A consumer brand sells radio-controlled toys to families and has them made under contract. It needs a small tracked stunt car for children of six and over. The car must dart about, turn round on the spot and take knocks on living-room floors, carpet and dry paving. On the shelf it should look like a fast futuristic racer in white, black and bright green, and a light should show that it is on.

The brand supplies a two-stick 2.4 GHz hand controller, and the car must work with it. The car is charged from any 5 V USB-C lead. It must meet the toy safety standards EN 71-1 and IEC 62115. The battery may be reached only with a tool, and whatever fastens its cover must stay with the toy.

The maker is a contract toy factory with plastics, sheet metal, wire, turning, printing, painting and electronics departments. It has outside suppliers for castings, rubber, springs, motors, cells and fasteners.

| Target | Value |
|---|---|
| Yearly volume | 150,000 |
| Overall size, at most | 220 x 160 x 95 mm |
| Mass, at most | 450 g |
| Speed on a hard floor, freshly charged | 1 m/s |
| Turning on the spot | hard floor and short carpet, at any state of charge |
| Play on one charge | 20 min |
| Strip or carpet edge that passes under the car | 5 mm |
| Push down on the top | 110 N |
| Push down on the front edge | 70 N |
| Drop on a hard floor, still drives | 0.85 m |
| Radio reach | 15 m |

The designer's answer:

## What the car has to do

Three cases set the drive and the axles.

- **Speed.** The band's middle runs 25.65 mm from the axle, so 1 m/s needs 1000 / (2π x 25.65) = 6.2 turns a second, or 372 rpm.
- **Spin on carpet.** The car weighs about 3.3 N. Skidding two tracks with 102 mm on the floor takes about 3.3 x 0.102 / 4 = 0.084 N m at a friction of 1. Over 104 mm between tracks that is 0.8 N each, or 0.021 N m at the wheel. Running drag adds 0.01, so I allow 0.04 N m.
- **110 N on the top.** It acts 18 mm behind the middle, so the rear axle takes 110 x 69 / 102 = 74 N, 37 N a wheel. The front wheels take 18 N each.

## Two tracks, two motors, one narrow body

| Choice | Taken | Alternative, and why it loses |
|---|---|---|
| Steering | a motor for each track | one motor with a clutch per track cannot run the tracks against each other |
| Motor places | one ahead of the rear axle, one behind | end to end they need 2 x 36.5 = 73 mm; the body is about 65 mm wide inside |
| Reduction | two stages, 9:41 and 9:49 | one stage of 24.8:1 at module 0.5 needs a wheel 112 mm across |
| Track | one elastic ring | separate links mean dozens of pieces and pins a side |

The drive sits at the rear. The cell lies low in the middle with the board above it, and the idlers are at the nose. The left drive is the right one turned half round, so both sides share every gear.

## Speed against torque

The motor is a brushed 130 size: 12,600 rpm free at 3.7 V, with 7.6 mN m and 3 A at stall. It gives 2.65 mN m per ampere above 0.15 A.

At 24.8:1 the wheel turns 11,100 / 24.8 = 448 rpm, which is 1.2 m/s. The controller chops the current at 1.5 A. The wheel then has 2.65 x 1.35 x 24.8 x 0.8 = 0.07 N m, more than the track can pass to the floor before it slips.

A carpet spin takes about 0.9 A. The controller switches a motor off after 30 s above 0.75 A, which protects the motor and cuts a very long spin short. A hot motor on a nearly flat cell sets the winding. One of 2 A at stall has 1.85 ohm, or 2.4 ohm hot, and may then stall at only 0.9 A. That leaves 0.039 N m, just under the need. At 3.2 V it means 3.2 / 0.9 = 3.55 ohm in the whole circuit. The motor taken has neodymium magnets and fewer, thicker turns: the same torque per ampere from 1.23 ohm, or 1.6 ohm hot. It stalls at 3.2 / (3.55 - 0.8) = 1.16 A in that state. The wheel then has 2.65 x 1.01 x 24.8 x 0.8 = 0.053 N m, a third over the need, which is still to be tested on carpet.

## Axles that carry a child's push

Each axle is a 3 mm steel rod across the body, and the wheels turn on it on acetal sleeves. The rod's section modulus is 2.65 mm³.

- **Rear:** the wheel's load acts 17.7 mm outside the bearing plate. With the plate as fulcrum the rod sees 37 x 17.7 / 2.65 = 247 MPa. Bent from the cover's hold-down alone, 33.5 mm from its end, it would see about 470 MPa. The sleeve's play lets it bend a little that way first, so the rod must bear this too.
- **Front:** the rod is held down 26.4 mm inboard of its end. 18 x 26.4 / 2.65 = 179 MPa.

Plain C45 bends at about 400 MPa. That is under the rear rod's 470 MPa, and at the front it is 40 N on one wheel, which a hard drop can exceed. A thicker rod would need thicker sleeves and hubs, so both rods are stainless spring wire. At a yield point of 1,200 MPa the rear one holds either way. It does so even if the push falls on the canopy's rear corner, with 110 x 74 / 104 = 78 N on one wheel and 986 MPa. The front one bends at 1,200 x 2.65 / 26.4 = 120 N. A hard drop may exceed that too: 0.85 m brings 2.8 J, which 120 N takes 24 mm to stop, and the track is 4.5 mm thick. The front needs bearing plates like the rear's, which raise the 120 N to about 180 N. Even that takes 16 mm, so both axles may need a thicker rod, and the risk stays until the drop test.

The rods lie in saddles that are open upward, for quick assembly, so something must hold them down. At the rear the gearbox cover presses on the bearing plates. With the rod's inner seat as fulcrum, each plate pushes up with about 37 x 33.2 / 13.5 = 91 N. The single rear cover screw takes about half of the 182 N, or 2 MPa over its 46 mm² of thread; with the push right over the axle it is 3 MPa. At the front, ribs in the upper shell do the same job.

## Wheels in halves, and a track without a tensioner

A wheel needs flanges on both sides of a toothed drum. In one piece that groove would need slides in the mould. Two halves pull straight, and the side frame's eye runs in the 5 mm gap between them. The frame holds the axles apart against the track's pull. A tapered hexagon on the sleeve turns both halves, and one screw holds them.

The track has 55 lugs at a pitch of 6.66 mm, and the drive wheel 24 cogs at 6.72 mm. The band can stretch by 0.8 % before its pitch is the longer. The ring is moulded with its upper run arched 6.6 mm, only about 1 mm longer than a tight loop. To fit it, the lugs must pass one rim at a time: π x 3.5 = 11 mm, or 3 % stretch.

## Materials and processes

At 150,000 a year, tools pay for every plastic piece.

| Pieces | Material | Process and what it asks |
|---|---|---|
| Shells, canopy, nose panel, nozzle insert, gearbox cover, battery door | ABS | injection moulding; mostly 1.5 mm walls, drafted sides, thin ribs |
| Wheel halves, side frames | ABS | injection moulding; 1.3 mm walls, straight pull |
| Bumper | PP, which bends rather than cracks | injection moulding, drawn lengthwise; a slide for the screw hole |
| Tracks | TPE | injection moulding, parted at mid-width |
| Output gears, idler sleeves, pinions | acetal | injection moulding |
| Compound gears, bearing plates | PA6 | injection moulding; the teeth and the sleeve that run on them are acetal, not their own kind |
| Axle rods | 1.4310 stainless spring steel, which needs no plating | wire, cut and chamfered |
| Gear pins | C10C steel, nickel plated | cold headed |
| Board; antenna | FR4; tinned copper | etched and reflowed; bent wire |
| Foam pad | foam | die cut |

## Power, radio and leads

One protected lithium cell of 3.7 V and 0.5 Ah feeds everything. Two motors at 0.7 A run for 0.5 x 60 / 1.4 = 21 min. Both at their limit draw 3 A, and the slide switch is rated 0.5 A. It therefore only works the gate of a power transistor.

The battery door has two tabs and a screw with a necked shank, which stays in the door when undone. The USB-C socket faces down beside the switch, so the car is charged lying on its side.

The antenna is a 31 mm quarter-wave wire standing on the board. All leads to the board end in plugs, and none crosses a moving joint. The lamp's leads lie in loops, so the upper shell can be lifted off and laid aside.

## Nose and bumper

The 70 N push acts 18 mm ahead of the nose, giving 1.26 N m. The upper and lower struts are about 31 mm apart, so each upper strut pulls with about 20 N. At the very edge, over one strut, it is 70 x 21.4 / 31 = 48 N. Hooks behind the fenders take this, and a screw under the floor holds the lower end.

## Putting it together

1. Fit the nose panel, lamp and canopy to the upper shell.
2. Put an output gear and a compound gear on each bearing plate. Pressing in the pin closes the set, and both sets slide on the rear rod.
3. Lay switch, socket, motors and rear axle in the lower shell from above, and screw down the cover.
4. Add the front axle, board, plugs, nozzle insert and bumper.
5. Close the shells with six screws from below.
6. Fit the cell and its door, then the wheels and frames, and last the tracks.

For service, the track is stretched off first; the wheels then come off with one screw each. The cell comes out with one.

## Check against the brief

| Target | Verdict |
|---|---|
| 150,000 a year | moulded, headed, wire-cut and bought pieces suit it; cavities, machine hours and assembly time to be worked out |
| 220 x 160 x 95 mm | met: 194 x 142 x 85 mm |
| 450 g | about 340 g by estimate; to be weighed |
| 1 m/s, freshly charged | 1.2 m/s worked out; to be tested |
| Spin at any charge | 0.053 N m worked out for the 0.04 needed on carpet, with hot motors and a low cell; to be tested; cut off after 30 s |
| 20 min | 21 min worked out, with little in hand; to be tested; if short, it needs a cell of more capacity |
| 5 mm strip | met: 6.8 mm under the bumper screw's head |
| 110 N on the top | both rods hold by the sums above; shells and canopy to be tested |
| 70 N on the front edge | hooks and their ribs to be worked out for 48 N; to be tested |
| 0.85 m drop | to be tested; the front rod is the weak spot, to be strengthened first |
| 15 m reach | to be tested |
| Battery by tool only, captive fastening | tool: met; the screw stays in the door, which lifts off with it; its hold there to be tested |
| EN 71-1 and IEC 62115 as a whole | to be tested |
| Brand's hand controller | 2.4 GHz radio fitted; the brand has yet to give its protocol; pairing to be tested |
| Any 5 V USB-C lead | met: the socket has CC resistors, and charging takes 0.2 A of its 1 A |
| Light when on | lamp under a slit in the canopy, lit on charge too; brightness to be tested |
| White, black and green racer | colours met: white shells, black canopy, green tracks; the look is for the brand to judge |

Still open: the plain bearings have no seals against hair and grit; a wear run on carpet and dry paving must show whether they need them. Nothing takes up a track that stretches further; if it creeps past the 0.8 %, it needs a TPE that creeps less, as a cord would bar the 3 % stretch for fitting. The car steers open loop, so it may drift from a straight line.

design.py (build123d, millimetres) builds the pieces and their assembly, and ends with product, the parts list, where each made piece names the folder of its shop programs. Its other words: bodies: what moves as one, the first standing still; joins: how the copies of a body hold; joints: a tree, each at 0 in the pose drawn; holds_by: the pair that keeps a setting, or hand, or load; couples: gears, screws, belts and cables; rolls: how it runs on the floor; cables: drawn only; order: each copy with the way it comes from, and how far; show: about six seconds of the product at work; along: threaded on before the wire is fixed; in_place: wound, tied or threaded where it sits; yearly: how many are made in a year; spec: the ratings, loads, sizes and flows of such a product; turn: leaves its place by turning; drives: what moves each axis; tolerances: datums, sizes and fits that matter, by piece. Part 1 of 3:

FILE: design.py
"""Radio-controlled tracked stunt car. x forward, y to the car's left, z up, origin on the floor midway between the axles."""

from functools import cache
from math import acos, asin, copysign, cos, degrees, hypot, pi, radians, sqrt, tan

from build123d import *


# ---- General
WALL = 1.5
RIB = 1.0  # at its tip
DRAFT = 0.75
RIB_DRAFT, CORE_DRAFT = 0.5, 0.6
BLEND = 0.8
SIDES = (-1, 1)  # right, left

# ---- Screws: diameter, length
WHEEL_SCREW, WHEEL_SCREW_FLANGE = (2.9, 9.5), (7, 0.6)  # washer head
SHELL_SCREW = (2.6, 8)
SMALL_SCREW = (2, 6)
DOOR_SCREW, DOOR_SCREW_NECK = (2.6, 14), (1.9, 7.5)  # captive, as IEC 62115 asks of a battery cover
SHELL_BOSS, SHELL_PILOT, SHELL_HOLE = 5.4, 2.05, 3.0
SMALL_BOSS, SMALL_PILOT, SMALL_HOLE = 4.4, 1.6, 2.5
WHEEL_PILOT, WHEEL_HOLE = 2.3, 3.2
DOOR_HOLE = 2.15  # free on the neck, too narrow for the thread

# ---- Running gear; w is the distance outward from the middle of a track
AXLE_X = 51
TRACK_Y = 52
TRACK_WIDTH = 30
BAND = 1.8
TREAD, TREAD_END, TREAD_TOP, TREAD_LENGTH, TREADS = 2.7, 0.9, 1.8, 28.4, 28
LUG, LUG_ROOT, LUG_TIP, LUG_LENGTH, LUG_RAMP, LUGS = 3.5, 2.4, 0.9, 21, 2, 55  # pitch 6.66, and 6.72 on the cogs: the band may stretch by 0.8 % before it is the longer
ARCH = 6.6  # rise of the upper run over the wheels
WHEEL_R = 24.75  # the band lies tight on the rims, without its slack
AXLE_Z = WHEEL_R + BAND + TREAD
DRUM_R = 21
WHEEL_WALL = 1.3
FLANGE_W, RIM_W = 11.5, 14.5
GAP_W = 2.5  # half the gap between the halves of a wheel
COGS, COG_R, COG_ROOT, COG_TIP = 24, 24.3, 2.9, 2.0  # four to a flat of the hexagon, so that the two rings line up however the halves go on
JOURNAL_R = 9.75
SOCKET_R = 4.6
SPIGOT_W, SPIGOT_PLAY = -7, 0.15  # the outer half reaches into the inner, over the end of the rod
FACE_R, FACE_SPHERE, FACE_APEX = 22.6, 53, 18.6
BLADES, BLADE_SWEEP, BLADE_TILT, BLADE_BEVEL = 9, 26, 5, 35
HUB_R, HUB_BORE_R, HUB_W, HUB_NOTCHES = 8.6, 5.2, 19.1, 3
WHEEL_SCREW_W = 10.8
WHEEL_RIBS = 3
IDLER_TURN = 14

# ---- Rods and sleeves
ROD_D, ROD_LENGTH, ROD_CHAMFER, ROD_BORE = 3, 102, 0.3, 3.15
SLEEVE_D = 7.6
JOURNAL_PLAY = 0.1  # of the output gear in its plate
SHOULDER_W = -15
SLEEVE_END_W, BORE_END_W = WHEEL_SCREW_W - WALL, ROD_LENGTH / 2 + 0.3 - TRACK_Y
HEX_AF, HEX_PLAY = 5.9, 0.1  # over the flats at the shoulder
SLEEVE_HUB_D = 6
COLLAR_D, COLLAR_W = 11, (-21.4, -19.6)
FRONT_SADDLE_Y, FRONT_TIE_U = 26, 7
SLEEVE_PLAY = 0.6  # where it passes the shells
IDLER_HUB_W = FRONT_SADDLE_Y + 1.1 - TRACK_Y

# ---- Side frame; v is the height over the axles
EYE_R, EYE_HOLE_R, EYE_W = 19, 10.05, 2.2
FRAME_ARCS = [(-14, 20.5, 305), (-14, -20.6, 305)]  # upper and lower edge: x and v of the crown, radius
WHEEL_ROOM_R = 25.6
FIELD_W, BROW_W, RECESS_W, SLAT_W = 4, 6.2, 2, 3.4
FRAME_ROWS = [(-42, -15.8, 16, 17.6, 20.2), (-21, -16.2, 16.3, 18.2, 21.4), (0, -15.6, 12.5, 15.1, 21.2), (21, -12.6, 2.8, 7.5, 19.5), (42, -8.5, -7.5, -2, 16.3)]  # x; v of the ledge, the brow's foot, its crest, its far edge
FRAME_RECESS = [(-28, 15.6), (-18.5, 8.3), (-12, 2), (-7, -8), (-5, -15.3), (10, -14), (23.5, -11.3), (15, -1.5), (5, 8.4), (-3, 12.6), (-13, 15)]
FRAME_LOUVRES = [(-27, -6, 13.8), (-24, -1, 10.7), (-19, 5, 7.6)]  # from x, to x, v
FRAME_SLATS = [[(-7, 7.6), (-2.5, 7.6), (14.5, -14.5), (10.5, -14.5)], [(3.5, 7.6), (9, 7.6), (27, -13), (21.5, -13)], [(-8, -0.5), (-9, -16), (3.5, -16)]]
DOME_AT, DOME_RING_R, DOME_RING_W, DOME_R, DOME_W, DOME_SLOT = (-14.6, -3), 9.8, 5, 9.6, 9.6, 3

# ---- Gear train; u runs forward from the rear axle on the right side, and the left side is the right turned half round
# Both meshes have a contact ratio of 1.34. They run freely 0.16 closer and keep a ratio of 1 until 0.18 wider; bearings and seats let them move 0.12.
MODULE, PRESSURE_ANGLE, SHIFT, BACKLASH = 0.5, 20, 0.35, 0.1
PINION_ADDENDUM, WHEEL_ADDENDUM, DEDENDUM = 0.95, 1.05, 1.25  # modules
PINION_TEETH, STEP_TEETH, OUTPUT_TEETH = 9, 41, 49
MESH_PLAY = 0.05
SEAT_PLAY = 0.04  # of the motor's nose, the gear pin and the bearing plate in the shell
PIN_ANGLE, MOTOR_ANGLE = 124, 240  # from the axle to the gear pin, from the pin to the motor
PIN_D, PIN_LENGTH, PIN_HEAD, PIN_BORE, PIN_SEAT = 1.5, 14.4, (2.6, 0.6), 1.6, 1.46
PIN_AT = Vector(MODULE * (PINION_TEETH + OUTPUT_TEETH) / 2 + MESH_PLAY, 0).rotate(Axis.Z, PIN_ANGLE)
MOTOR_AT = PIN_AT + Vector(MODULE * (PINION_TEETH + STEP_TEETH) / 2 + MESH_PLAY, 0).rotate(Axis.Z, MOTOR_ANGLE)
CRADLE_Y = 18.8
GEAR_HUB_Y = 19.9
STEP_WHEEL_Y, OUTPUT_WHEEL_Y = (21.4, 24.4), (25.8, 30.1)
PINION_Y, PINION_BORE = (20.1, 24.5), 1.98  # its teeth pass beside the output gear's, and stay clear of them however both float
PLATE_Y = (30.4, 32.3)
PLATE_BOSS_D, PLATE_U = 11, (-12, 8)
SLOT_DRAFT, TONGUE_RAIL = 3, 1.3  # the plate's tongue fills the tapered slot of the side wall
MOTOR_D, MOTOR_FLATS, MOTOR_LENGTH, MOTOR_NOSE, MOTOR_TAIL, MOTOR_SHAFT = 20, 15, 25, (6, 1.6), (10, 2), (2, 9.5)  # the 130 can
MOTOR_FACE_Y = 17.9
KNURL_D, KNURL_TEETH, KNURL_DEPTH, KNURL_FROM = 2.04, 16, 0.06, 3  # over its crests
TAG_U, TAG_V, TAG_LENGTH = 3, 7, 3.5
GEARBOX_X, GEARBOX_Z = (-74.2, -25.9), 44  # middle of its walls, their top
REAR_TIE_U, REAR_TIE_Z = (-19.4, 14.2), 37  # ribs that tie a side wall to the cradle
COVER_Z, COVER_STEP_Y, COVER_STEP = 54.2, -12, 1.2
COVER_BEAM_Y = 16
COVER_SCREWS, COVER_EAR = [(-20.5, -17), (-20.5, 17), (-80.7, 0)], 2.4
WIRE_NOTCH = (22, 5)

# ---- Shells
BODY_Y = 34.5  # half width at the rear seam
FLOOR_Z = 11
REAR_SEAM_Z, FRONT_SEAM_Z, SEAM_STEP_X = 47, 33, (-20, 0)
NOSE_X = 75.6
CHIN = [(76.1, FRONT_SEAM_Z), (76.5, 38.5), (86.4, 49)]
HULL_ROWS = [  # x; y and z of the ridge; y and z of the flank's foot; the flank's crown
    (-80, 20.5, 70.0, 36, 59.0, 0.2), (-65, 22.0, 70.9, 36, 63.7, 0.2), (-50, 23.5, 71.3, 36, 67.3, 0.2), (-35, 24.5, 71.6, 36, 69.9, 0.2),
    (-20, 25.0, 71.7, 36, 70.6, 0.2), (-5, 24.0, 71.7, 36, 70.0, 0.2), (10, 21.0, 71.7, 36, 66.7, 0.5), (25, 18.0, 71.7, 36, 60.8, 0.9),
    (40, 16.5, 70.6, 35, 56.0, 1.1), (55, 15.0, 66.9, 30.5, 52.3, 1.1), (70, 13.6, 59.9, 22, 48.5, 0.8), (85, 11.6, 48.9, 13.6, 47.6, 0.1)]
FENDER = [(10, 20), (75.7, 20), (75.2, 52.4, 22), (10, 55.5)]
WING_END = [(-77.9, 20), (90, 20), (90, 80), (-73, 80), (-77.4, 61)]
TAIL_X, TAIL_Y = (-74, -93), (32.2, 27.8)  # half widths at the seam
TAIL_SHOULDER_Z, TAIL_TOP_Z, TAIL_TOP_IN = 51.3, 64, 10
TAIL_END = [(-91.9, 51.5), (-92.1, 40)]
TAIL_SIDE = [(-56, 40), (-56, 68.4), (-83.65, 62.5), *TAIL_END]
DECK_Y = 19
DECK_SIDE = [(-56, 40), (-56, 67.8), (-80.8, 66.3), *TAIL_END]
DECK_RIB_SIDE = [(-56, 49), (-56, 70), (-81.4, 68.4, 2), (-90.7, 55), (-90.9, 49)]
DECK_START_X, DECK_RIBS, DECK_RIB_PITCH, DECK_RIB_WIDTH = -60, 4, 8.7, 5.4
NOZZLE_Y, NOZZLE_SIZE, NOZZLE_X = 15.4, (9.2, 11.8), (-96.8, -80)
THROAT_X, THROAT_PLAY, BRIDGE_X, BRIDGE_HEIGHT = -95.2, 0.25, (-89.7, -88.2), 6
PANEL_LINE, PANEL_LINE_X = (0.8, 0.4), -17.3  # width and depth of the engraved lines
VENTS, VENT_X, VENT_SIZE = [(27.3, 72.1), (31.4, 71.7)], -25.2, (12, 2.6)  # y, top
TUB_SIDE = [(-77.9, 55), (-77.5, 27), (-68, FLOOR_Z, 6), (NOSE_X - 0.4, FLOOR_Z, 14), (NOSE_X + 0.4, 55)]  # underside
KEEL_SIDE = [(-70, 55), (-92.2, 55), (-92, 46), (-81, 33), (-70, 21)]
FIN_Y, FIN_SIDE = 19.5, [(-66, 55), (-91.6, 55), (-91, 26.5), (-88.7, 23), (-66, 23)]
WELLS = [(x, side * y, z) for x, y, z in ((60, 12, 44), (8, 26.5, 50), (-82.5, 25, 45)) for side in SIDES]  # where the shells' bosses meet
WELL_D, WELL_PILOTS = 5.8, [deep for deep in (15, 17.5, 9.5) for side in SIDES]
WALL_RIBS_X, NOSE_RIBS_Y = (-10, 24, 38), (-12, 0, 12)
HOLD_DOWN_Y = (20, 24.6)

# ---- Nose panel
PANEL_CENTRE, PANEL_R, PANEL_THICK = (28, -7.6), 78, 1.3
PANEL_X, PANEL_Y = (21, 82.6), (16.4, 10.3)
PANEL_PEG_X, PEG_D, PANEL_SCREW_X, PANEL_BOSS_Z = 52, 3, 69, 52
PANEL_FIELD, PANEL_FIELD_DEPTH = [(28, 4.6), (48, 3.8)], 0.35  # x and half width of the sunk field; a line runs on from it to the tip

# ---- Canopy
SEAT_Z = 70.6
CABIN_X, CABIN_Y, CABIN_Z = (-58.3, -24.2), 22.6, 81.9
CABIN_SIDE = [(CABIN_X[0] - 0.2, 66), (-20, 66), (-20, CABIN_Z + 0.2), (-54.2, CABIN_Z - 0.2), (CABIN_X[0] + 0.2, 75.5)]
CHEEK_ROWS = [(-27, 22.4, 81.2, 21.2, 81.9), (-14, 22.4, 79.8, 17.8, 82), (-1, 21.9, 76, 13, 82), (12, 18.3, 73, 11.3, 79.4), (25, 11.4, 72.2, 9.5, 74)]  # x; y and z of the sill; y and z of the roof's edge
SEAT_PLAN = [(-58.8, 23.1), (-1, 22.8), (6, 21.4), (13, 18.6), (20, 15), (24, 13.1), (30.4, 13.1)]
SPINE_X, SPINE_Y = (-45, 29.9), 12.6
SPINE_SIDE = [(-48, 60), (32, 60), (32, 75), (2.5, 84.6, 70), (-48, 83)]
LOUVRE_X, LOUVRE_Y, LOUVRE_Z, LOUVRE_BARS, LOUVRE_PITCH, LOUVRE_BAR = (-42, -15.5), 10.3, (81.6, 83.1), 6, 4.3, 2.2
HATCH_X, HATCH_SIZE, HATCH_Z = -5.3, (19.5, 5), 84.7
RIVET_X, RIVET_Y, RIVET_D = -27.4, (16.3, 20.4), 2.4
ROOF_LINE_Y = 9.9
CANOPY_PEGS = [(x, side * y) for x, y in ((-50, 16.5), (9, 11)) for side in SIDES]
CANOPY_PEG_D, CANOPY_PEG_BORE, CANOPY_SCREW_X = 3.8, 1.8, -18
LED_X, LED_FLANGE = LOUVRE_X[1] - 3 - 3.5 * LOUVRE_PITCH, 3.8  # between two bars of the louvre

# ---- Bumper
BUMPER_X, BUMPER_Z = 97, (23.4, 27.8)
STRUT_Y, STRUT = (19.6, 25.2), 4.4
UPPER_ARC = [(71.9, 43.8), (86, 38.6), (BUMPER_X - 0.6, BUMPER_Z[1] - 0.4)]
UPPER_ARC_IN = [(74.6, 38.8), (84, 34.6), (92.2, 26.2)]
LOWER_ARC = [(BUMPER_X - 0.6, BUMPER_Z[0] + 0.4), (83, 12), (64, 7.2)]
LOWER_ARC_IN = [(92.2, 25), (80.6, 15.6), (64, FLOOR_Z - 0.2)]
TONGUE_X, TONGUE_Y, BUMPER_PLATE = 52, 8, 2.2
BUMPER_WINDOW, BRIDGE_PLATE_X, CROSS_BAR_X = (27.5, 36), 79.5, 94.6  # width and top of the window, rear edge of the plate over it, front of the bar under it
HOOP_AT, HOOP_R, HOOP_WIDTH = (81, 20.4), 14.8, 4.2
HOOK_X, HOOK_Y, HOOK_PLAY, HOOK_SLOPE = (65.8, 69.2), 28.3, 0.4, 3  # each upper strut ends in a hook behind the fender
SKID_SLOT_Y, SKID_SLOT, SKID_SLOT_Z = 6, 2, (14, 21.5)
BUMPER_SCREW_X = 57.5

# ---- Battery bay, board and panel parts
BAY_X, BAY_Y, BAY_Z = (-25, 38), 21, 29.5
DOOR_PLAY, DOOR_SCREW_X, DOOR_CUP = 0.25, 33, 2.2
DOOR_LEDGES_X, DOOR_RIBS_Y, DOOR_RIB = (-5, 15), (7.5, 13.3), 4
TAB_Y, TAB_WIDTH, TAB_THICK, TAB_X = DOOR_RIBS_Y[1], 7, 1.9, (-29.5, -27.3)  # tip of a tab, edge that it rests on
CELL_D, CELL_LENGTH, CELL_X, CELL_Z = 14.5, 52.5, -24.2, 22.1  # protected 14500
PAD_SIZE, PAD_CORNER = (40, 12, 3.5), 2  # squeezed by a third
BOARD_AT, BOARD_SIZE, BOARD_THICK, BOARD_CORNER = (20, 0, 37), (50, 41), 1.6, 1
BOARD_SCREWS, BOARD_POSTS = [(9, 16.5), (14.5, -16.5)], [(-22.5, 17.5), (-22.5, -17.5)]  # on the board
SOCKETS = {"left motor": (-20.5, -7.5, 90), "right motor": (-20.5, 7.5, 90), "switch": (-15, -16, 0), "charge": (20.5, 12.5, 90), "lamp": (-6, 16.5, 0),
           "cell": (5.5, -16, 0)}  # x, y on the board, angle; the cell's hangs under the board and opens into the bay
WAYS = {name: 3 if name == "cell" else 2 for name in SOCKETS}  # the cell's third lead is its thermistor's
ANTENNA_PAD = (22.8, -2.5)
ANTENNA_D, ANTENNA_RISE, ANTENNA_BEND, ANTENNA_TAIL = 0.8, 20, 3, 2.6
ANTENNA_TOP = 31 - ANTENNA_RISE - ANTENNA_BEND * pi / 2  # 31 over the board in all, a quarter wave at 2.44 GHz
XH_PITCH, XH_END, XH_WIDTH, XH_HEIGHT, XH_OFFSET, XH_PIN, XH_HOLE, PLUG_TOP, PLUG_GRIP = 2.5, 2.45, 5.75, 7, -0.525, 0.8, 1.0, 9.8, 0.04  # JST XH
PANEL_PARTS_X, SWITCH_Y, USB_Y, EAR_Y, EAR_Z, EAR_HOLE = 44, -11.5, 11.5, 7.5, 18, 2.2
SWITCH_BODY, SWITCH_EAR, KNOB, KNOB_LENGTH, SWITCH_THROW = (5.8, 10.6, 5), 0.5, 3, 8, 3  # SS-12F15-G8
USB_SHELL, USB_CARRIER = (3.3, 9), 1.0  # USB-C receptacle
WIRE_D, CELL_WIRE_D = 1.1, 1.5  # AWG 26 and 22


# ======== Features that several pieces use

def lean(height, draft=DRAFT):
    return height * tan(radians(draft))


def both_sides(half):
    """An outline that is symmetric about its first axis, from the half of it that lies above."""
    return [(u, -v, *r) for u, v, *r in half] + half[::-1]


def oblong(u0, u1, v0, v1, *radius):
    return [(u0, v0, *radius), (u1, v0, *radius), (u1, v1, *radius), (u0, v1, *radius)]


def outline(points, inset=0):
    """A sketch through points (u, v) or (u, v, corner radius), set in by inset."""
    at = [Vector(p[:2]) for p in points]
    hand = copysign(1, sum(a.cross(b).Z for a, b in zip(at, at[1:] + at[:1])))
    inward = [Vector(0, 0, hand).cross(b - a).normalized() for a, b in zip(at, at[1:] + at[:1])]
    at = [p + (a + b) * (inset / (1 + a.dot(b))) for p, a, b in zip(at, inward[-1:] + inward, inward)]
    with BuildSketch() as sketch:
        Polygon(*at, align=None)
        for corner, point in zip(at, points):
            if len(point) > 2:
                fillet(sketch.vertices().sort_by_distance(corner)[0], point[2] - inset)
    return sketch.sketch


def across(sketch, y0, y1):
    """A side view (x, z) drawn from y0 to y1."""
    return Solid.extrude((Plane.XZ.offset(-y0) * sketch).face(), (0, y1 - y0, 0))


def along(sketch, x0, x1):
    """An end view (y, z) drawn from x0 to x1."""
    return Solid.extrude((Plane.YZ.offset(x0) * sketch).face(), (x1 - x0, 0, 0))


def tower(points, root, tip, inset=0, draft=DRAFT):
    """A plan that has its size at the height root and narrows toward tip."""
    block = Solid.extrude((Pos(0, 0, root) * outline(points, inset)).face(), (0, 0, tip - root))
    sides = block.faces().filter_by(Axis.Z, reverse=True)
    return block.draft(sides, Plane((0, 0, root), z_dir=(0, 0, tip - root)), draft) if draft else block


def post(x, y, d, tip, root, draft=RIB_DRAFT):
    """A boss or a core pin: d across at its tip, wider toward its root."""
    plane = Plane((x, y, tip), z_dir=(0, 0, root - tip))
    return Solid.make_cone(d / 2, d / 2 + lean(abs(root - tip), draft), abs(root - tip), plane)


def pin(x, y, d, z0, z1):
    return Solid.make_cylinder(d / 2, abs(z1 - z0), Plane((x, y, min(z0, z1))))


def pilot(x, y, d, bottom, mouth):
    """A cored hole that is d across at half its depth."""
    return post(x, y, d - lean(abs(mouth - bottom), CORE_DRAFT), bottom, mouth, CORE_DRAFT)


def rib(a, b, tip, root, thick=RIB):
    """A rib from a to b in plan, thick at its tip and wider toward its root."""
    a, b = Vector(a), Vector(b)
    side = Vector(0, 0, 1).cross(b - a).normalized() * (thick / 2)
    return tower([tuple(p)[:2] for p in (a - side, b - side, b + side, a + side)], tip, root, draft=-RIB_DRAFT)


def slot_outline(x, z, d, top, draft):
    """A slot that widens toward its top, with a round bottom of d about (x, z)."""
    flare = lean(top - z, draft)
    with BuildSketch() as sketch:
        with BuildLine():
            ThreePointArc((x - d / 2, z), (x, z - d / 2), (x + d / 2, z))
            Polyline((x + d / 2, z), (x + d / 2 + flare, top), (x - d / 2 - flare, top), (x - d / 2, z))
        make_face()
    return sketch.sketch


def saddle(x, z, d, y0, y1, top=60, draft=1):
    """A slot across y that is open upward."""
    return across(slot_outline(x, z, d, top, draft), y0, y1)


def ball(centre, radius):
    """A sphere whose poles and seam lie away from its top."""
    return Pos(centre) * Rot(0, 90, 0) * Solid.make_sphere(radius)


# ======== Shells

def below_seam():
    """All that lies under the upper shell's rim."""
    seam = [(-130, REAR_SEAM_Z), (SEAM_STEP_X[0], REAR_SEAM_Z), (SEAM_STEP_X[1], FRONT_SEAM_Z), *CHIN]
    return across(outline([*seam, (130, CHIN[-1][1]), (130, -30), (-130, -30)]), -80, 80)


def side_walls(way, inset):
    """The room between the side walls, which lean in from the rear seam upward (way 1) or downward (-1)."""
    half = [(BODY_Y - way * lean(z - REAR_SEAM_Z), z) for z in (0, 90)]
    return along(outline(half + [(-y, z) for y, z in half[::-1]], inset), -110, 110)


def hull(inset):
    """Deck, shoulders and nose, lofted through their rows."""
    wires = []
    for k, (x, ridge_y, ridge_z, foot_y, foot_z, crown) in enumerate(HULL_ROWS):
        before, after = HULL_ROWS[max(k - 1, 0)], HULL_ROWS[min(k + 1, len(HULL_ROWS) - 1)]
        drop = inset * hypot(1, (after[2] - before[2]) / (after[0] - before[0]))
        slope = (ridge_z - foot_z) / (foot_y - ridge_y)
        ridge = Vector(x, ridge_y - 0.45 * inset, ridge_z - drop)
        foot = Vector(x, foot_y - 1.1 * inset, foot_z - drop + 0.65 * inset * slope)
        middle = (ridge + foot) / 2 + Vector(0, slope, 1).normalized() * crown
        hem = Vector(x, foot.Y + lean(foot.Z - 25, 1), 25)
        left = [ridge, middle, foot, hem]
        right = [Vector(p.X, -p.Y, p.Z) for p in left]
        wires.append(Wire([Edge.make_line(right[0], ridge), Edge.make_three_point_arc(*left[:3]), Edge.make_line(foot, hem),
                           Edge.make_line(hem, right[3]), Edge.make_line(right[3], right[2]), Edge.make_three_point_arc(*right[2::-1])]))
    return Solid.make_loft(wires)


def tail_block(way, inset):
    """The tapered block between the body and the nozzles, above (way 1) or below (-1) the seam."""
    wires = []
    for x, y in zip(TAIL_X, TAIL_Y):
        if way > 0:
            half = [(y + lean(7, 2), REAR_SEAM_Z - 7), (y - lean(TAIL_SHOULDER_Z - REAR_SEAM_Z, 2), TAIL_SHOULDER_Z), (y - TAIL_TOP_IN, TAIL_TOP_Z + WALL)]
        else:
            half = [(y - lean(30, 2), REAR_SEAM_Z - 30), (y + lean(10, 2), REAR_SEAM_Z + 10)]
        wires.append((Plane.YZ.offset(x) * outline(half + [(-v, z) for v, z in half[::-1]], inset)).wire())
    with BuildPart() as block:
        add(Solid.make_loft(wires, ruled=True))
        add(across(outline(TAIL_SIDE if way > 0 else KEEL_SIDE, inset), -40, 40), mode=Mode.INTERSECT)
        if not inset:
            fillet([e for e in block.edges() if e.center().X < TAIL_X[0] - 1 and abs(e.center().Y) > 1 and way * (e.center().Z - REAR_SEAM_Z) > -5], BLEND)
    return block.part


def nozzles(way, inset):
    """The two oval exhausts; their mouths lean in from the seam."""
    with BuildPart() as tubes:
        with BuildSketch(Plane.YZ.offset(NOZZLE_X[1])):
            with Locations(*[(side * NOZZLE_Y, REAR_SEAM_Z) for side in SIDES]):
                Ellipse(NOZZLE_SIZE[1] - inset, NOZZLE_SIZE[0] - inset, rotation=-90 * way)
        extrude(amount=NOZZLE_X[0] - NOZZLE_X[1] - 3)
        if inset < WALL:
            split(bisect_by=Plane((NOZZLE_X[0], 0, REAR_SEAM_Z), z_dir=(1, 0, -way * lean(1, 3))))
        if not inset:
            fillet([e for f in tubes.faces().filter_by(GeomType.PLANE).sort_by(Axis.X)[:2] for e in f.edges()], 1)
    return tubes.part


def panel_arc(radius):
    """A drum about the nose panel's centre of curvature."""
    return Solid.make_cylinder(radius, 60, Plane((PANEL_CENTRE[0], -30, PANEL_CENTRE[1]), x_dir=(0, 0, -1), z_dir=(0, 1, 0)))


def panel_plan(run_out=0):
    slope = (PANEL_Y[1] - PANEL_Y[0]) / (PANEL_X[1] - PANEL_X[0])
    return both_sides([(PANEL_X[0], PANEL_Y[0]), (PANEL_X[1] + run_out, PANEL_Y[1] + slope * run_out)])


@cache
def upper_skin(inset=0):
    """The upper shell as a solid, set in by inset."""
    with BuildPart() as panel_seat:
        add(tower(panel_plan(6), 40, 76, -inset - 0.1, -DRAFT))
        add(panel_arc(PANEL_R - PANEL_THICK - inset), mode=Mode.SUBTRACT)
    with BuildPart() as deck_notch:
        add(tower(oblong(-95, DECK_START_X, -DECK_Y, DECK_Y), 60, 76, -inset, -3))
        add(across(outline(TAIL_SIDE, inset), -30, 30), mode=Mode.SUBTRACT)
    deck_rib_y = [(k - (DECK_RIBS - 1) / 2) * DECK_RIB_PITCH for k in range(DECK_RIBS)]
    with BuildPart() as deck:
        with BuildPart():
            for y in deck_rib_y:
                half = DECK_RIB_WIDTH / 2 + lean(20, 2.5)
                add(tower(oblong(-95, -50, y - half, y + half), 48, 72, inset, 2.5))
            add(across(outline(DECK_RIB_SIDE, inset), -30, 30), mode=Mode.INTERSECT)
            if not inset:
                fillet([e for e in edges() if -85 < e.center().X < -60 and e.center().Z > 60], BLEND)
        add(across(outline(DECK_SIDE, inset), deck_rib_y[0], deck_rib_y[-1]))
    with BuildPart() as fender:
        add(across(outline(FENDER, inset), -38, 38))
        add(side_walls(1, inset), mode=Mode.INTERSECT)
        if not inset:
            fillet([e for e in fender.edges() if e.center().X > 20 and e.center().Z > 22 and abs(e.center().Y) > 1], WALL)
    with BuildPart() as skin:
        add(hull(inset))
        add(side_walls(1, inset), mode=Mode.INTERSECT)
        add(across(outline(WING_END, inset), -40, 40), mode=Mode.INTERSECT)
        if not inset:
            # the shoulders, and the wings' ends
            fillet([e for e in skin.edges() if e.center().X < 0 and e.center().Z > FRONT_SEAM_Z and abs(e.center().Y) > DECK_Y + 7], WALL)
        add(fender.part)
        add([panel_seat.part, deck_notch.part], mode=Mode.SUBTRACT)
        add([deck.part, tail_block(1, inset), nozzles(1, inset)])
        add(tower(both_sides(SEAT_PLAN), SEAT_Z - inset, 76, -inset, -3), mode=Mode.SUBTRACT)
    return skin.part


def strut_slots():
    """Where the bumper's upper struts pass the fenders; the lower shell's tabs close them from below."""
    plans = [oblong(HOOK_X[1] - 1, NOSE_X + 4, side * (STRUT_Y[0] - 0.3), side * (STRUT_Y[1] + 0.3)) for side in SIDES]
    return [tower(plan, UPPER_ARC[0][1] + HOOK_PLAY, FRONT_SEAM_Z - 1, draft=-3) for plan in plans]


def sleeve_arches():
    """The rim's room over the idlers' sleeves."""
    return [Solid.make_cylinder((SLEEVE_D + SLEEVE_PLAY) / 2, 30, Plane((AXLE_X, side * (BODY_Y - 2.4), AXLE_Z), x_dir=(0, 0, -1), z_dir=(0, side, 0))) for side in SIDES]


def make_upper_shell():
    line, deep = PANEL_LINE
    deck_z = SEAT_Z - WALL
    with BuildPart() as inside:
        # screw bosses; the middle ones are tied to the wall
        features = [post(x, y, SHELL_BOSS, z, 75) for x, y, z in WELLS]
        features += [rib((x, y), (x, copysign(BODY_Y, y)), z + 6, 75) for x, y, z in WELLS if abs(x) < AXLE_X]
        # nose wall
        features.append(rib((NOSE_X - 0.6, -22), (NOSE_X - 0.6, 22), FRONT_SEAM_Z, 62, WALL))
        # hold-downs of the front rod
        features += [rib((AXLE_X, side * HOLD_DOWN_Y[0] * 1.1), (AXLE_X, side * BODY_Y), AXLE_Z + COLLAR_D / 2 + 1, 70) for side in SIDES]
        features += [rib((AXLE_X, side * HOLD_DOWN_Y[0]), (AXLE_X, side * HOLD_DOWN_Y[1]), AXLE_Z + ROD_D / 2 + 0.05, 70, 1.4) for side in SIDES]
        # the bumper's hooks lie between these ribs
        hook_z, hook_y = UPPER_ARC_IN[0][1], (STRUT_Y[1] + HOOK_Y) / 2
        features += [rib((AXLE_X, side * HOLD_DOWN_Y[1]), (HOOK_X[0] - HOOK_PLAY, side * HOLD_DOWN_Y[1]), hook_z, 70) for side in SIDES]
        catch = outline([(HOOK_X[1] - 0.05, 50), (HOOK_X[1], hook_z + 1), (HOOK_X[1] + 1, hook_z - 2), (NOSE_X + 1, hook_z - 2), (NOSE_X + 1, 50)])  # with a lead-in
        features += [rib((HOOK_X[0], side * hook_y), (NOSE_X, side * hook_y), hook_z - 3, 50, 2.2) & across(catch, -30, 30) for side in SIDES]
        # sockets of the canopy's pegs, and of the nose panel's peg and boss
        features += [post(x, y, CANOPY_PEG_D + 2.6, deck_z - 2.5, SEAT_Z) for x, y in CANOPY_PEGS]
        features += [post(PANEL_PEG_X, 0, PEG_D + 2.4, panel_z(PANEL_PEG_X) - 6, SEAT_Z), post(PANEL_SCREW_X, 0, SMALL_BOSS + 2.8, PANEL_BOSS_Z - WALL, SEAT_Z)]
        add(features)
        add(upper_skin(WALL / 2), mode=Mode.INTERSECT)
    with BuildPart() as panel_line:
        _, ridge_y, ridge_z, _, foot_z, _ = min(HULL_ROWS, key=lambda row: abs(row[0] - PANEL_LINE_X))
        core = [(BODY_Y + lean(17), REAR_SEAM_Z - 17), (BODY_Y - lean(24), foot_z + 0.2, WALL), (ridge_y, ridge_z + 0.1)]
        add(along(outline(oblong(-40, 40, 35, 75)), PANEL_LINE_X - line / 2, PANEL_LINE_X + line / 2))
        add(along(outline(core + [(-y, *rest) for y, *rest in core[::-1]], deep), -30, 0), mode=Mode.SUBTRACT)
    half_x, half_y = VENT_SIZE[0] / 2, VENT_SIZE[1] / 2
    pads = [tower(oblong(VENT_X - half_x, VENT_X + half_x, side * y - half_y, side * y + half_y, 1.1), top - 1.6, top, draft=8) for y, top in VENTS for side in SIDES]
    with BuildPart() as shell:
        add(upper_skin())
        add(pads + [post(LED_X, 0, LED_FLANGE + 2.4, SEAT_Z + 0.9, SEAT_Z - 0.5)])
        add([upper_skin(WALL), panel_line.part, below_seam()], mode=Mode.SUBTRACT)
        add(inside.part)
        holes = [pilot(x, y, SHELL_PILOT, z + deep, z - 1) for (x, y, z), deep in zip(WELLS, WELL_PILOTS)]
        holes += [pilot(x, y, CANOPY_PEG_D + 0.45, deck_z - 3, SEAT_Z + 1) for x, y in CANOPY_PEGS]
        holes += [pin(PANEL_PEG_X, 0, PEG_D + 0.2, 45, 75), post(PANEL_SCREW_X, 0, SMALL_BOSS + 0.4, PANEL_BOSS_Z, 65, 1), pin(PANEL_SCREW_X, 0, SMALL_HOLE, 45, 65)]
        holes += [pin(CANOPY_SCREW_X, 0, SHELL_HOLE, 60, 75), pin(LED_X, 0, LED_FLANGE + 0.2, SEAT_Z, 75)]
        add(holes + strut_slots() + sleeve_arches() + [tower(oblong(LED_X - 0.6, LED_X + 0.6, -1.7, 1.7), deck_z - 1, SEAT_Z + 0.5, draft=0)], mode=Mode.SUBTRACT)
    return shell.part


def bay(inset):
    return tower(oblong(*BAY_X, -BAY_Y, BAY_Y, 2), FLOOR_Z - 1, BAY_Z + inset, -inset, RIB_DRAFT)


@cache
def lower_skin(inset=0):
    """The lower shell as a solid, set in by inset; it runs on above the seam."""
    with BuildPart() as fin:
        add(across(outline(FIN_SIDE, inset), -30, 30))
        add(tower(oblong(-95, -60, -FIN_Y, FIN_Y), 56, 20, inset - lean(20)), mode=Mode.INTERSECT)
        if not inset:
            fillet([e for e in fin.edges() if e.center().X < FIN_SIDE[0][0] - 1 and e.center().Z < REAR_SEAM_Z and abs(e.center().Y) > 1], BLEND)
    with BuildPart() as skin:
        add(across(outline(TUB_SIDE, inset), -40, 40))
        add(side_walls(-1, inset), mode=Mode.INTERSECT)
        if not inset:
            fillet([e for e in skin.edges() if e.center().Z < REAR_SEAM_Z and abs(e.center().Y) > 1], WALL)
        add([tail_block(-1, inset), fin.part, nozzles(-1, inset)])
        add(bay(inset), mode=Mode.SUBTRACT)
        add([post(x, y, WELL_D + 2 * inset, z - WALL + 2 * inset, FLOOR_Z - 1) for x, y, z in WELLS], mode=Mode.SUBTRACT)
    return skin.part


def axle_slots(reach=BODY_Y + 1):
    """Where the sleeves and the bearing plates pass the side walls."""
    slots = ((AXLE_X, SLEEVE_D + SLEEVE_PLAY), (-AXLE_X, PLATE_BOSS_D + SEAT_PLAY))
    return [saddle(x, AXLE_Z, d, side * (BODY_Y - 2.4), side * reach, draft=SLOT_DRAFT) for x, d in slots for side in SIDES]


def socket_length(ways):
    return (ways - 1) * XH_PITCH + 2 * XH_END


def tab_windows():
    return [tower(oblong(TAB_X[1], BAY_X[0] + 1, y - TAB_WIDTH / 2 - 0.5, y + TAB_WIDTH / 2 + 0.5), FLOOR_Z - 1, FLOOR_Z + 3 * WALL, draft=RIB_DRAFT) for y in (-TAB_Y, TAB_Y)]


def in_gearbox(side, u, y):
    """The place in plan of a point of the right drive (side -1) or of its twin."""
    return -AXLE_X - side * u, side * y


def guide_rib(a, b, rim):
    """A rib on a wall that ends at b above the rim, and runs on into the wall under it."""
    way = (Vector(b) - Vector(a)).normalized()
    with BuildPart() as guide:
        add(rib(a, Vector(b) + way * 2, rim + 2.5, FLOOR_Z + 0.5))
        add(Solid.make_box(6, 6, 6, Plane(Vector(*b, rim - 1) - Vector(0, 0, 3).cross(way), x_dir=way, z_dir=(0, 0, 1))), mode=Mode.SUBTRACT)
    return guide.part


def make_lower_shell():
    root, bay_top = FLOOR_Z + 0.5, BAY_Z + WALL
    motor_z, pin_z = AXLE_Z + MOTOR_AT.Y, AXLE_Z + PIN_AT.Y
    with BuildPart() as cradles:
        for side in SIDES:
            motor_x, pin_x = in_gearbox(side, MOTOR_AT.X, 0)[0], in_gearbox(side, PIN_AT.X, 0)[0]
            wall_x = GEARBOX_X[side > 0]
            # shaft rib: seats of the motor's nose, the gear pin and the rod, each with a lead-in
            with BuildPart() as shaft_rib:
                top, span = pin_z + PIN_D / 2, (side * (CRADLE_Y - 2), side * (CRADLE_Y + 2))
                add(rib((GEARBOX_X[0], side * CRADLE_Y), (GEARBOX_X[1], side * CRADLE_Y), top, root, 1.2))
                for x, z, d in ((motor_x, motor_z, MOTOR_NOSE[0] + SEAT_PLAY), (pin_x, pin_z, PIN_D + SEAT_PLAY), (-AXLE_X, AXLE_Z, ROD_D + 0.1)):
                    add([saddle(x, z, d, *span), saddle(x, top - 0.6, d - 0.2, *span, top=top + 0.1, draft=45)], mode=Mode.SUBTRACT)
            # ribs at the motor's tail and at its flats
            with BuildPart() as motor_ribs:
                tail_y = side * (MOTOR_FACE_Y - MOTOR_LENGTH - 0.95)
                for y in (tail_y, side * 4):
                    add(rib((-AXLE_X + side * 3.5, y), (wall_x, y), motor_z + 3, root, 1.2))
                add(saddle(motor_x, motor_z, MOTOR_TAIL[0] + 0.1, tail_y - 2, tail_y + 2), mode=Mode.SUBTRACT)
                half = MOTOR_FLATS / 2 + 0.1
                add(tower(oblong(motor_x - half, motor_x + half, side * 4 - 2, side * 4 + 2), motor_z - MOTOR_D / 2 - 0.3, 50, draft=-RIB_DRAFT), mode=Mode.SUBTRACT)
            add([shaft_rib.part, motor_ribs.part])
    # gearbox walls and the cover's bosses
    features = [rib((x, -BODY_Y), (x, BODY_Y), GEARBOX_Z, root, 1.3) for x in GEARBOX_X]
    features += [post(x, y, SHELL_BOSS, GEARBOX_Z, root) for x, y in COVER_SCREWS]
    features += [rib((x, y), (GEARBOX_X[x > -AXLE_X], y), GEARBOX_Z - 3, root) for x, y in COVER_SCREWS]
    features += [rib(in_gearbox(side, u, CRADLE_Y), in_gearbox(side, u, BODY_Y), REAR_TIE_Z, root) for u in REAR_TIE_U for side in SIDES]
    # posts of the board; bosses of the switch, the charging socket and the bumper
    features += [post(BOARD_AT[0] + x, y, d, BOARD_AT[2], BAY_Z) for d, places in ((SMALL_BOSS, BOARD_SCREWS), (2.6, BOARD_POSTS)) for x, y in places]
    features += [post(x, y, SMALL_BOSS, EAR_Z, root) for x, y in ear_screws()] + [post(BUMPER_SCREW_X, 0, SHELL_BOSS, FLOOR_Z + 12, root)]
    for side in SIDES:
        # saddle of the front rod, tied to the wall on both sides of the sleeve's collar
        with BuildPart() as front_saddle:
            add(rib((AXLE_X - FRONT_TIE_U - 1, side * FRONT_SADDLE_Y), (AXLE_X + FRONT_TIE_U + 1, side * FRONT_SADDLE_Y), FRONT_SEAM_Z, root, 1.4))
            add([rib((x, side * FRONT_SADDLE_Y), (x, side * BODY_Y), FRONT_SEAM_Z - 0.5, root) for x in (AXLE_X - FRONT_TIE_U, AXLE_X + FRONT_TIE_U)])
            add(saddle(AXLE_X, AXLE_Z, ROD_D + 0.1, side * (FRONT_SADDLE_Y - 2), side * (FRONT_SADDLE_Y + 2)), mode=Mode.SUBTRACT)
        # stop behind the nozzle insert
        features += [front_saddle.part, rib((BRIDGE_X[1] + 0.2, side * 3), (BRIDGE_X[1] + 3.4, side * 3), REAR_SEAM_Z - 0.5, root, 1.2)]
        # ribs that stand over the rim and set the upper shell
        for x in WALL_RIBS_X:
            rim = (REAR_SEAM_Z + FRONT_SEAM_Z) / 2 if x < SEAM_STEP_X[1] else FRONT_SEAM_Z
            features.append(guide_rib((x, side * (BODY_Y - 4.5)), (x, side * (BODY_Y - WALL - 0.1)), rim))
    features += [guide_rib((NOSE_X - 5.5, y), (NOSE_X - WALL - 0.4, y), FRONT_SEAM_Z) for y in NOSE_RIBS_Y]
    # tabs under the bumper's upper struts, each backed by a rib that the hook rests on
    tab_z, strut_y = UPPER_ARC_IN[0][1] - 0.5, sum(STRUT_Y) / 2
    seat = hook_side()[:2]
    under_hook = across(outline([*seat, *[(x, 50) for x, _ in seat[::-1]]]), -30, 30)
    features += [rib((HOOK_X[1], side * strut_y), (seat[0][0] - 0.1, side * strut_y), tab_z + 1.5, root, 1.2) - under_hook for side in SIDES]
    tabs = [tower(oblong(NOSE_X - WALL + 0.05, NOSE_X - 0.05, side * (STRUT_Y[0] - 0.3), side * (STRUT_Y[1] + 0.3)), FRONT_SEAM_Z, tab_z, draft=1) for side in SIDES]
    with BuildPart() as inside:
        add([cradles.part, *features])
        add(lower_skin(WALL / 2), mode=Mode.INTERSECT)
    with BuildPart() as in_bay:
        # cradle of the cell, ledges and boss of the door
        for x in (CELL_X + 8, CELL_X + CELL_LENGTH - 8):
            add(rib((x, -10), (x, 10), CELL_Z, BAY_Z + 0.5))
        add(Solid.make_cylinder(CELL_D / 2, CELL_LENGTH, Plane((CELL_X, 0, CELL_Z), x_dir=(0, 0, -1), z_dir=(1, 0, 0))), mode=Mode.SUBTRACT)
        add([rib((x, side * (BAY_Y - 2.5)), (x, side * (BAY_Y + 0.3)), FLOOR_Z + WALL, BAY_Z + 0.5) for x in DOOR_LEDGES_X for side in SIDES])
        add([post(DOOR_SCREW_X, 0, SHELL_BOSS, FLOOR_Z + DOOR_CUP + WALL, BAY_Z + 0.5), rib((CELL_X + CELL_LENGTH + 0.4, 0), (BAY_X[1] + 0.3, 0), CELL_Z - 3, BAY_Z + 0.5)])
    with BuildPart() as shell:
        add(lower_skin())
        add(below_seam() + [pin(x, y, WELL_D + 2 * WALL + 1, FLOOR_Z + 2, z + 2) for x, y, z in WELLS if z > REAR_SEAM_Z or x > 0], mode=Mode.INTERSECT)
        add(lower_skin(WALL), mode=Mode.SUBTRACT)
        add([inside.part, in_bay.part] + tabs)
        # each screw well has a cup for the upper shell's boss
        cups = [post(x, y, SHELL_BOSS + 0.3, z, z + 2, 8) for x, y, z in WELLS]
        holes = [pin(x, y, SHELL_HOLE, z - 3, z + 1) for x, y, z in WELLS]
        holes += [pilot(x, y, SHELL_PILOT, bay_top if x > -AXLE_X else FIN_SIDE[-1][1] + WALL, GEARBOX_Z + 1) for x, y in COVER_SCREWS]
        holes += [pilot(BOARD_AT[0] + x, y, SMALL_PILOT, bay_top, BOARD_AT[2] + 1) for x, y in BOARD_SCREWS]
        holes += [pilot(x, y, SMALL_PILOT, FLOOR_Z + 0.9, EAR_Z + 1) for x, y in ear_screws()]
        holes += [pilot(BUMPER_SCREW_X, 0, SHELL_PILOT, FLOOR_Z + 10.5, FLOOR_Z - 1), pilot(DOOR_SCREW_X, 0, SHELL_PILOT, BAY_Z, FLOOR_Z + DOOR_CUP + DOOR_SCREW_NECK[1])]
        # room for the thread of the door's screw while it hangs undone
        holes.append(post(DOOR_SCREW_X, 0, SHELL_HOLE, FLOOR_Z + DOOR_CUP + DOOR_SCREW_NECK[1] + 0.5, FLOOR_Z, CORE_DRAFT))
        add(cups + holes + axle_slots() + tab_windows(), mode=Mode.SUBTRACT)
        # openings for the switch, the charging socket and the cell's plug
        with BuildSketch(Plane.XY.offset(FLOOR_Z - 1)):
            with Locations((PANEL_PARTS_X, SWITCH_Y)):
                RectangleRounded(KNOB + 1.4, KNOB + SWITCH_THROW + 3, 1.5)
            with Locations((PANEL_PARTS_X, USB_Y)):
                SlotOverall(USB_SHELL[1] + 0.5, USB_SHELL[0] + 0.5, rotation=90)
        extrude(amount=WALL + 1.5, mode=Mode.SUBTRACT)
        with BuildSketch(Plane.XY.offset(BAY_Z - 0.5)):
            with Locations((BOARD_AT[0] + SOCKETS["cell"][0], SOCKETS["cell"][1] - XH_OFFSET)):
                RectangleRounded(socket_length(WAYS["cell"]) + 1.4, XH_WIDTH + 1.4, 1)
        extrude(amount=WALL + 1, mode=Mode.SUBTRACT)
    return shell.part


def ear_screws():
    return [(PANEL_PARTS_X, y + side * EAR_Y) for y in (SWITCH_Y, USB_Y) for side in SIDES]


def panel_z(x):
    return PANEL_CENTRE[1] + sqrt(PANEL_R ** 2 - (x - PANEL_CENTRE[0]) ** 2)


def make_nose_panel():
    half_line = PANEL_LINE[0] / 2
    with BuildPart() as relief:
        add(tower(both_sides([*PANEL_FIELD, (PANEL_FIELD[1][0], half_line), (PANEL_X[1] + 2, half_line)]), 40, 75, draft=0))
        add(panel_arc(PANEL_R - PANEL_FIELD_DEPTH), mode=Mode.SUBTRACT)
    with BuildPart() as panel:
        add(tower(panel_plan(), 44, 75))
        add(panel_arc(PANEL_R), mode=Mode.INTERSECT)
        add([panel_arc(PANEL_R - PANEL_THICK), relief.part], mode=Mode.SUBTRACT)
        with BuildPart() as fixings:
            add([post(PANEL_PEG_X, 0, PEG_D - 0.1, panel_z(PANEL_PEG_X) - 6, 75), post(PANEL_SCREW_X, 0, SMALL_BOSS, PANEL_BOSS_Z, 75)])
            chamfer(fixings.edges().filter_by(GeomType.CIRCLE).sort_by(Axis.Z)[:2], 0.3)
            add(pilot(PANEL_SCREW_X, 0, SMALL_PILOT, PANEL_BOSS_Z + 5.2, PANEL_BOSS_Z - 1), mode=Mode.SUBTRACT)
            add(panel_arc(PANEL_R - PANEL_THICK / 2), mode=Mode.INTERSECT)
    return panel.part


@cache
def canopy_skin(inset=0):
    base = SEAT_Z - 2
    with BuildPart() as cabin:
        add(across(outline(CABIN_SIDE, inset), -30, 30))
        add(tower(oblong(-70, CABIN_X[1] + inset, -CABIN_Y, CABIN_Y), base, 85, inset, 2.5), mode=Mode.INTERSECT)
        if not inset:
            fillet([e for e in cabin.edges() if e.center().Z > SEAT_Z and e.center().X < CABIN_X[1] - 1], BLEND)
    wires = []
    for x, sill_y, sill_z, roof_y, roof_z in CHEEK_ROWS:
        foot, sill = Vector(x, sill_y - 1.1 * inset, base), Vector(x, sill_y - 1.1 * inset - lean(sill_z - base, 2.5), sill_z - inset * 0.7)
        roof = Vector(x, roof_y - 0.9 * inset, roof_z - inset)
        middle = (sill + roof) / 2 + Vector(1, 0, 0).cross(sill - roof) * 0.09
        left = [roof, middle, sill, foot]
        right = [Vector(p.X, -p.Y, p.Z) for p in left]
        wires.append(Wire([Edge.make_line(right[0], roof), Edge.make_three_point_arc(*left[:3]), Edge.make_line(sill, foot),
                           Edge.make_line(foot, right[3]), Edge.make_line(right[3], right[2]), Edge.make_three_point_arc(*right[2::-1])]))
    with BuildPart() as spine:
        start = (LOUVRE_X[1], SPINE_Y) if inset else (SPINE_X[0], SPINE_Y, SPINE_Y - 0.3)
        add(tower(both_sides([start, (SPINE_X[1], SPINE_Y)]), base, 86, inset - 0.1, 2))
        add(across(outline(SPINE_SIDE, inset), -20, 20), mode=Mode.INTERSECT)
        if not inset:
            fillet([e for e in spine.edges() if e.bounding_box().min.Z > SEAT_Z and abs(e.center().Y) > 1], BLEND)
    with BuildPart() as skin:
        add([cabin.part, Solid.make_loft(wires), spine.part])
    return skin.part

def make_canopy():
    line, deep = PANEL_LINE
    with BuildPart() as lines:
        add(along(outline(oblong(-30, 30, 60, 90)), CABIN_X[1] - line, CABIN_X[1] + 0.1))
        add(across(outline(oblong(-70, SPINE_X[0] + 6, 75.5, 90)), ROOF_LINE_Y - line / 3, ROOF_LINE_Y + line / 3))
        add(across(outline(oblong(-70, SPINE_X[0] + 6, 75.5, 90)), -ROOF_LINE_Y - line / 3, -ROOF_LINE_Y + line / 3))
        spine_foot = both_sides([(SPINE_X[0], SPINE_Y, SPINE_Y - 0.3), (CABIN_X[1] - line / 2, SPINE_Y)])
        add(tower(spine_foot, 75.5, 90, 0.3 - line, 0))  # the line round the spine
        with BuildPart(mode=Mode.SUBTRACT):
            add(across(outline(CABIN_SIDE, deep), -30, 30))
            add(tower(oblong(-70, 0, -CABIN_Y, CABIN_Y), SEAT_Z - 2, 85, deep + 0.1, 2.5), mode=Mode.INTERSECT)
        add(tower(both_sides([(SPINE_X[0], SPINE_Y, SPINE_Y - 0.3), (0, SPINE_Y)]), 60, 91, 0.3, 0), mode=Mode.SUBTRACT)
    with BuildPart() as louvre:
        add(tower(both_sides([(LOUVRE_X[0], LOUVRE_Y, LOUVRE_Y - 0.3), (LOUVRE_X[1], LOUVRE_Y)]), LOUVRE_Z[0], 86, draft=-2))
        bars = [LOUVRE_X[1] - 3 - k * LOUVRE_PITCH for k in range(LOUVRE_BARS)]
        add([tower(oblong(x - LOUVRE_BAR / 2, x + LOUVRE_BAR / 2, -15, 15), LOUVRE_Z[1], LOUVRE_Z[0] - 1, draft=-8) for x in bars], mode=Mode.SUBTRACT)
    with BuildPart() as inside:
        add([post(x, y, CANOPY_PEG_D, SEAT_Z - 4, 85, CORE_DRAFT) for x, y in CANOPY_PEGS] + [post(CANOPY_SCREW_X, 0, SHELL_BOSS, SEAT_Z, 85, CORE_DRAFT)])
        chamfer(inside.edges().group_by(Axis.Z)[0], 0.3)
        add([pilot(x, y, CANOPY_PEG_BORE, 85, SEAT_Z - 5) for x, y in CANOPY_PEGS], mode=Mode.SUBTRACT)
        # a tube holds the lamp down by its flange
        add(post(LED_X, 0, LED_FLANGE + 1.5, SEAT_Z + 1.2, 85, CORE_DRAFT))
        add(post(LED_X, 0, LED_FLANGE - 0.5, SEAT_Z + 1, 85, -CORE_DRAFT), mode=Mode.SUBTRACT)
        add(canopy_skin(WALL / 2) + tower(oblong(-60, 30, -22, 22), SEAT_Z - 5, SEAT_Z, draft=0), mode=Mode.INTERSECT)
    with BuildPart() as canopy:
        add(canopy_skin())
        add([lines.part, louvre.part], mode=Mode.SUBTRACT)
        half_y, half_x = HATCH_SIZE[0] / 2, HATCH_SIZE[1] / 2
        add(tower(oblong(HATCH_X - half_x, HATCH_X + half_x, -half_y, half_y, half_x - 0.2), HATCH_Z - 1.6, HATCH_Z, draft=12))
        for y in RIVET_Y:
            add([post(RIVET_X, side * y, RIVET_D - 0.8, CABIN_Z + 0.9, CABIN_Z - 0.4, 20) for side in SIDES])
        add(canopy_skin(WALL), mode=Mode.SUBTRACT)
        split(bisect_by=Plane.XY.offset(SEAT_Z))
        add(inside.part)
        add(pilot(CANOPY_SCREW_X, 0, SHELL_PILOT, CABIN_Z - 2, SEAT_Z - 1), mode=Mode.SUBTRACT)
        # slit over the lamp
        with BuildSketch(Plane.XY.offset(CABIN_Z - 3)):
            with Locations((LED_X, 0)):
                Rectangle(1.2, 2.4)
        extrude(amount=4, mode=Mode.SUBTRACT)
    return canopy.part


def make_nozzle_insert():
    """Drawn along z, which points aft in the car; z = 0 is the bridge's rear face."""
    depth, thick = BRIDGE_X[0] - THROAT_X, BRIDGE_X[1] - BRIDGE_X[0]
    wide, high = (half - WALL - THROAT_PLAY for half in NOZZLE_SIZE)
    with BuildPart() as insert:
        add(tower(oblong(-NOZZLE_Y, NOZZLE_Y, -BRIDGE_HEIGHT / 2, BRIDGE_HEIGHT / 2), -thick, 0))
        for side in SIDES:
            for z0, by, way, mode in ((-thick, 0, 1, Mode.ADD), (0, 1.5, -1, Mode.SUBTRACT)):
                for z in (z0, depth):
                    with BuildSketch(Plane.XY.offset(z)):
                        with Locations((side * NOZZLE_Y, 0)):
                            Ellipse(high - by - way * lean(z - z0), wide - by - way * lean(z - z0), rotation=90)
                loft(ruled=True, mode=mode)
            add(post(side * NOZZLE_Y, 0, 2, 3, 0, 12))  # tail cone
    return insert.part


def bow(outer, inner, thinned=0):
    """A side view between two arcs; thinned moves the outer one that share of the way to the inner."""
    outer = [Vector(a) + (Vector(b) - Vector(a)) * thinned for a, b in zip(outer, inner)]
    with BuildSketch() as side:
        with BuildLine():
            ThreePointArc(*outer)
            Line(outer[2], inner[2])
            ThreePointArc(*inner)
            Line(inner[0], outer[0])
        make_face()
    return side.sketch


def forward(points, x0, x1, draft=RIB_DRAFT):
    """An end view (y, z) that has its size at x0 and narrows toward x1."""
    return Plane.YZ * tower(points, x0, x1, draft=draft)


def hook_side():
    """The side view of an upper strut's end inside the fender."""
    lower, upper = ((HOOK_X[0], z + lean(x - HOOK_X[0], HOOK_SLOPE)) for x, z in (UPPER_ARC_IN[0], UPPER_ARC[0]))
    return [UPPER_ARC_IN[0], lower, upper, UPPER_ARC[0]]


def make_bumper():
    bows = ((UPPER_ARC, UPPER_ARC_IN), (LOWER_ARC, LOWER_ARC_IN))
    thinned = 1 - BUMPER_PLATE / STRUT
    with BuildPart() as strut:
        for outer, inner in bows:
            with BuildPart() as bar:
                add(across(bow(outer, inner), 0, 30))
                add(forward(oblong(*STRUT_Y, 0, 50), LOWER_ARC[2][0] - 1, BUMPER_X + 1), mode=Mode.INTERSECT)
                fillet(bar.faces().filter_by(GeomType.CYLINDER).sort_by(SortBy.AREA)[-1].edges().sort_by(SortBy.LENGTH)[-2:], 1.6)
        add(forward(oblong(STRUT_Y[0] - 0.7, STRUT_Y[1] + 0.3, BUMPER_Z[0] - 0.3, BUMPER_Z[1] + 0.3, 1), UPPER_ARC_IN[2][0], BUMPER_X, 3))
    with BuildPart() as hook:
        inner, outer = STRUT_Y
        plan = [(HOOK_X[0] - 1, inner + 0.4), (NOSE_X, inner + 0.2), (NOSE_X, outer - 0.05), (HOOK_X[1], outer + 0.05), (HOOK_X[1], HOOK_Y), (HOOK_X[0] - 1, HOOK_Y + 0.1)]
        add(tower(plan, FRONT_SEAM_Z, 50, draft=0))
        add(across(outline(hook_side()), 0, 30), mode=Mode.INTERSECT)
    with BuildPart() as hoop:
        with Locations((*HOOP_AT, 20)):
            Cylinder(HOOP_R, 20)
            Cylinder(HOOP_R - HOOP_WIDTH, 20, mode=Mode.SUBTRACT)
        add(forward(oblong(STRUT_Y[1] - 1.3, 40, *BUMPER_Z), HOOP_AT[0] + 0.5, BUMPER_X, 1), mode=Mode.INTERSECT)
    with BuildPart() as bumper:
        add([across(bow(outer, inner, thinned), -STRUT_Y[0] - 2, STRUT_Y[0] + 2) for outer, inner in bows])
        add(across(outline(oblong(70, BRIDGE_PLATE_X, BUMPER_Z[1], 50)), -30, 30), mode=Mode.SUBTRACT)
        heel_x, heel_z = LOWER_ARC_IN[2]
        add(forward(oblong(-TONGUE_Y, TONGUE_Y, heel_z - BUMPER_PLATE + 0.2, heel_z), heel_x, TONGUE_X))  # tongue
        add(forward(oblong(-BUMPER_WINDOW[0] / 2, BUMPER_WINDOW[0] / 2, BUMPER_Z[1] + 0.4, BUMPER_WINDOW[1], 1), BUMPER_X, 70, 1), mode=Mode.SUBTRACT)
        for y in (-SKID_SLOT_Y, SKID_SLOT_Y):
            add(forward(oblong(y - SKID_SLOT / 2, y + SKID_SLOT / 2, *SKID_SLOT_Z), 80, BUMPER_X, -RIB_DRAFT), mode=Mode.SUBTRACT)
        add(forward(oblong(-STRUT_Y[0], STRUT_Y[0], *BUMPER_Z), UPPER_ARC_IN[2][0], CROSS_BAR_X, 3))  # cross bar
        left = [strut.part, hook.part, hoop.part]
        add(left + [part.mirror(Plane.XZ) for part in left])
        # screw seat
        add(tower(both_sides([(BUMPER_SCREW_X - 3.4, 3.2, 3), (heel_x + 4, 3.6)]), FLOOR_Z - 1.5, FLOOR_Z, draft=0))
        add([pin(BUMPER_SCREW_X, 0, SHELL_HOLE, 5, FLOOR_Z + 1), pin(BUMPER_SCREW_X, 0, 5.6, 5, FLOOR_Z - 2)], mode=Mode.SUBTRACT)
    return bumper.part


@cache
def cover_skin(inset=0):
    x0, x1, half = GEARBOX_X[0] - 0.7, GEARBOX_X[1] + 0.7, PLATE_Y[1] - 0.1
    with BuildPart() as step:
        top = [(-40, 30), (40, 30), (40, COVER_Z + COVER_STEP), (COVER_STEP_Y + 1, COVER_Z + COVER_STEP), (COVER_STEP_Y, COVER_Z), (-40, COVER_Z)]
        add(along(outline(top, inset), x0 - 5, x1 + 5))
        add(tower(oblong(x0, x1, -half, half, 2.5), GEARBOX_Z - 1, 60, inset, 1), mode=Mode.INTERSECT)
    return step.part


def wire_notch(reach=3):
    half, high = WIRE_NOTCH[0] / 2, WIRE_NOTCH[1]
    return tower(oblong(GEARBOX_X[1] - 3, GEARBOX_X[1] + reach, -half, half), GEARBOX_Z - 1, GEARBOX_Z + high, draft=3)
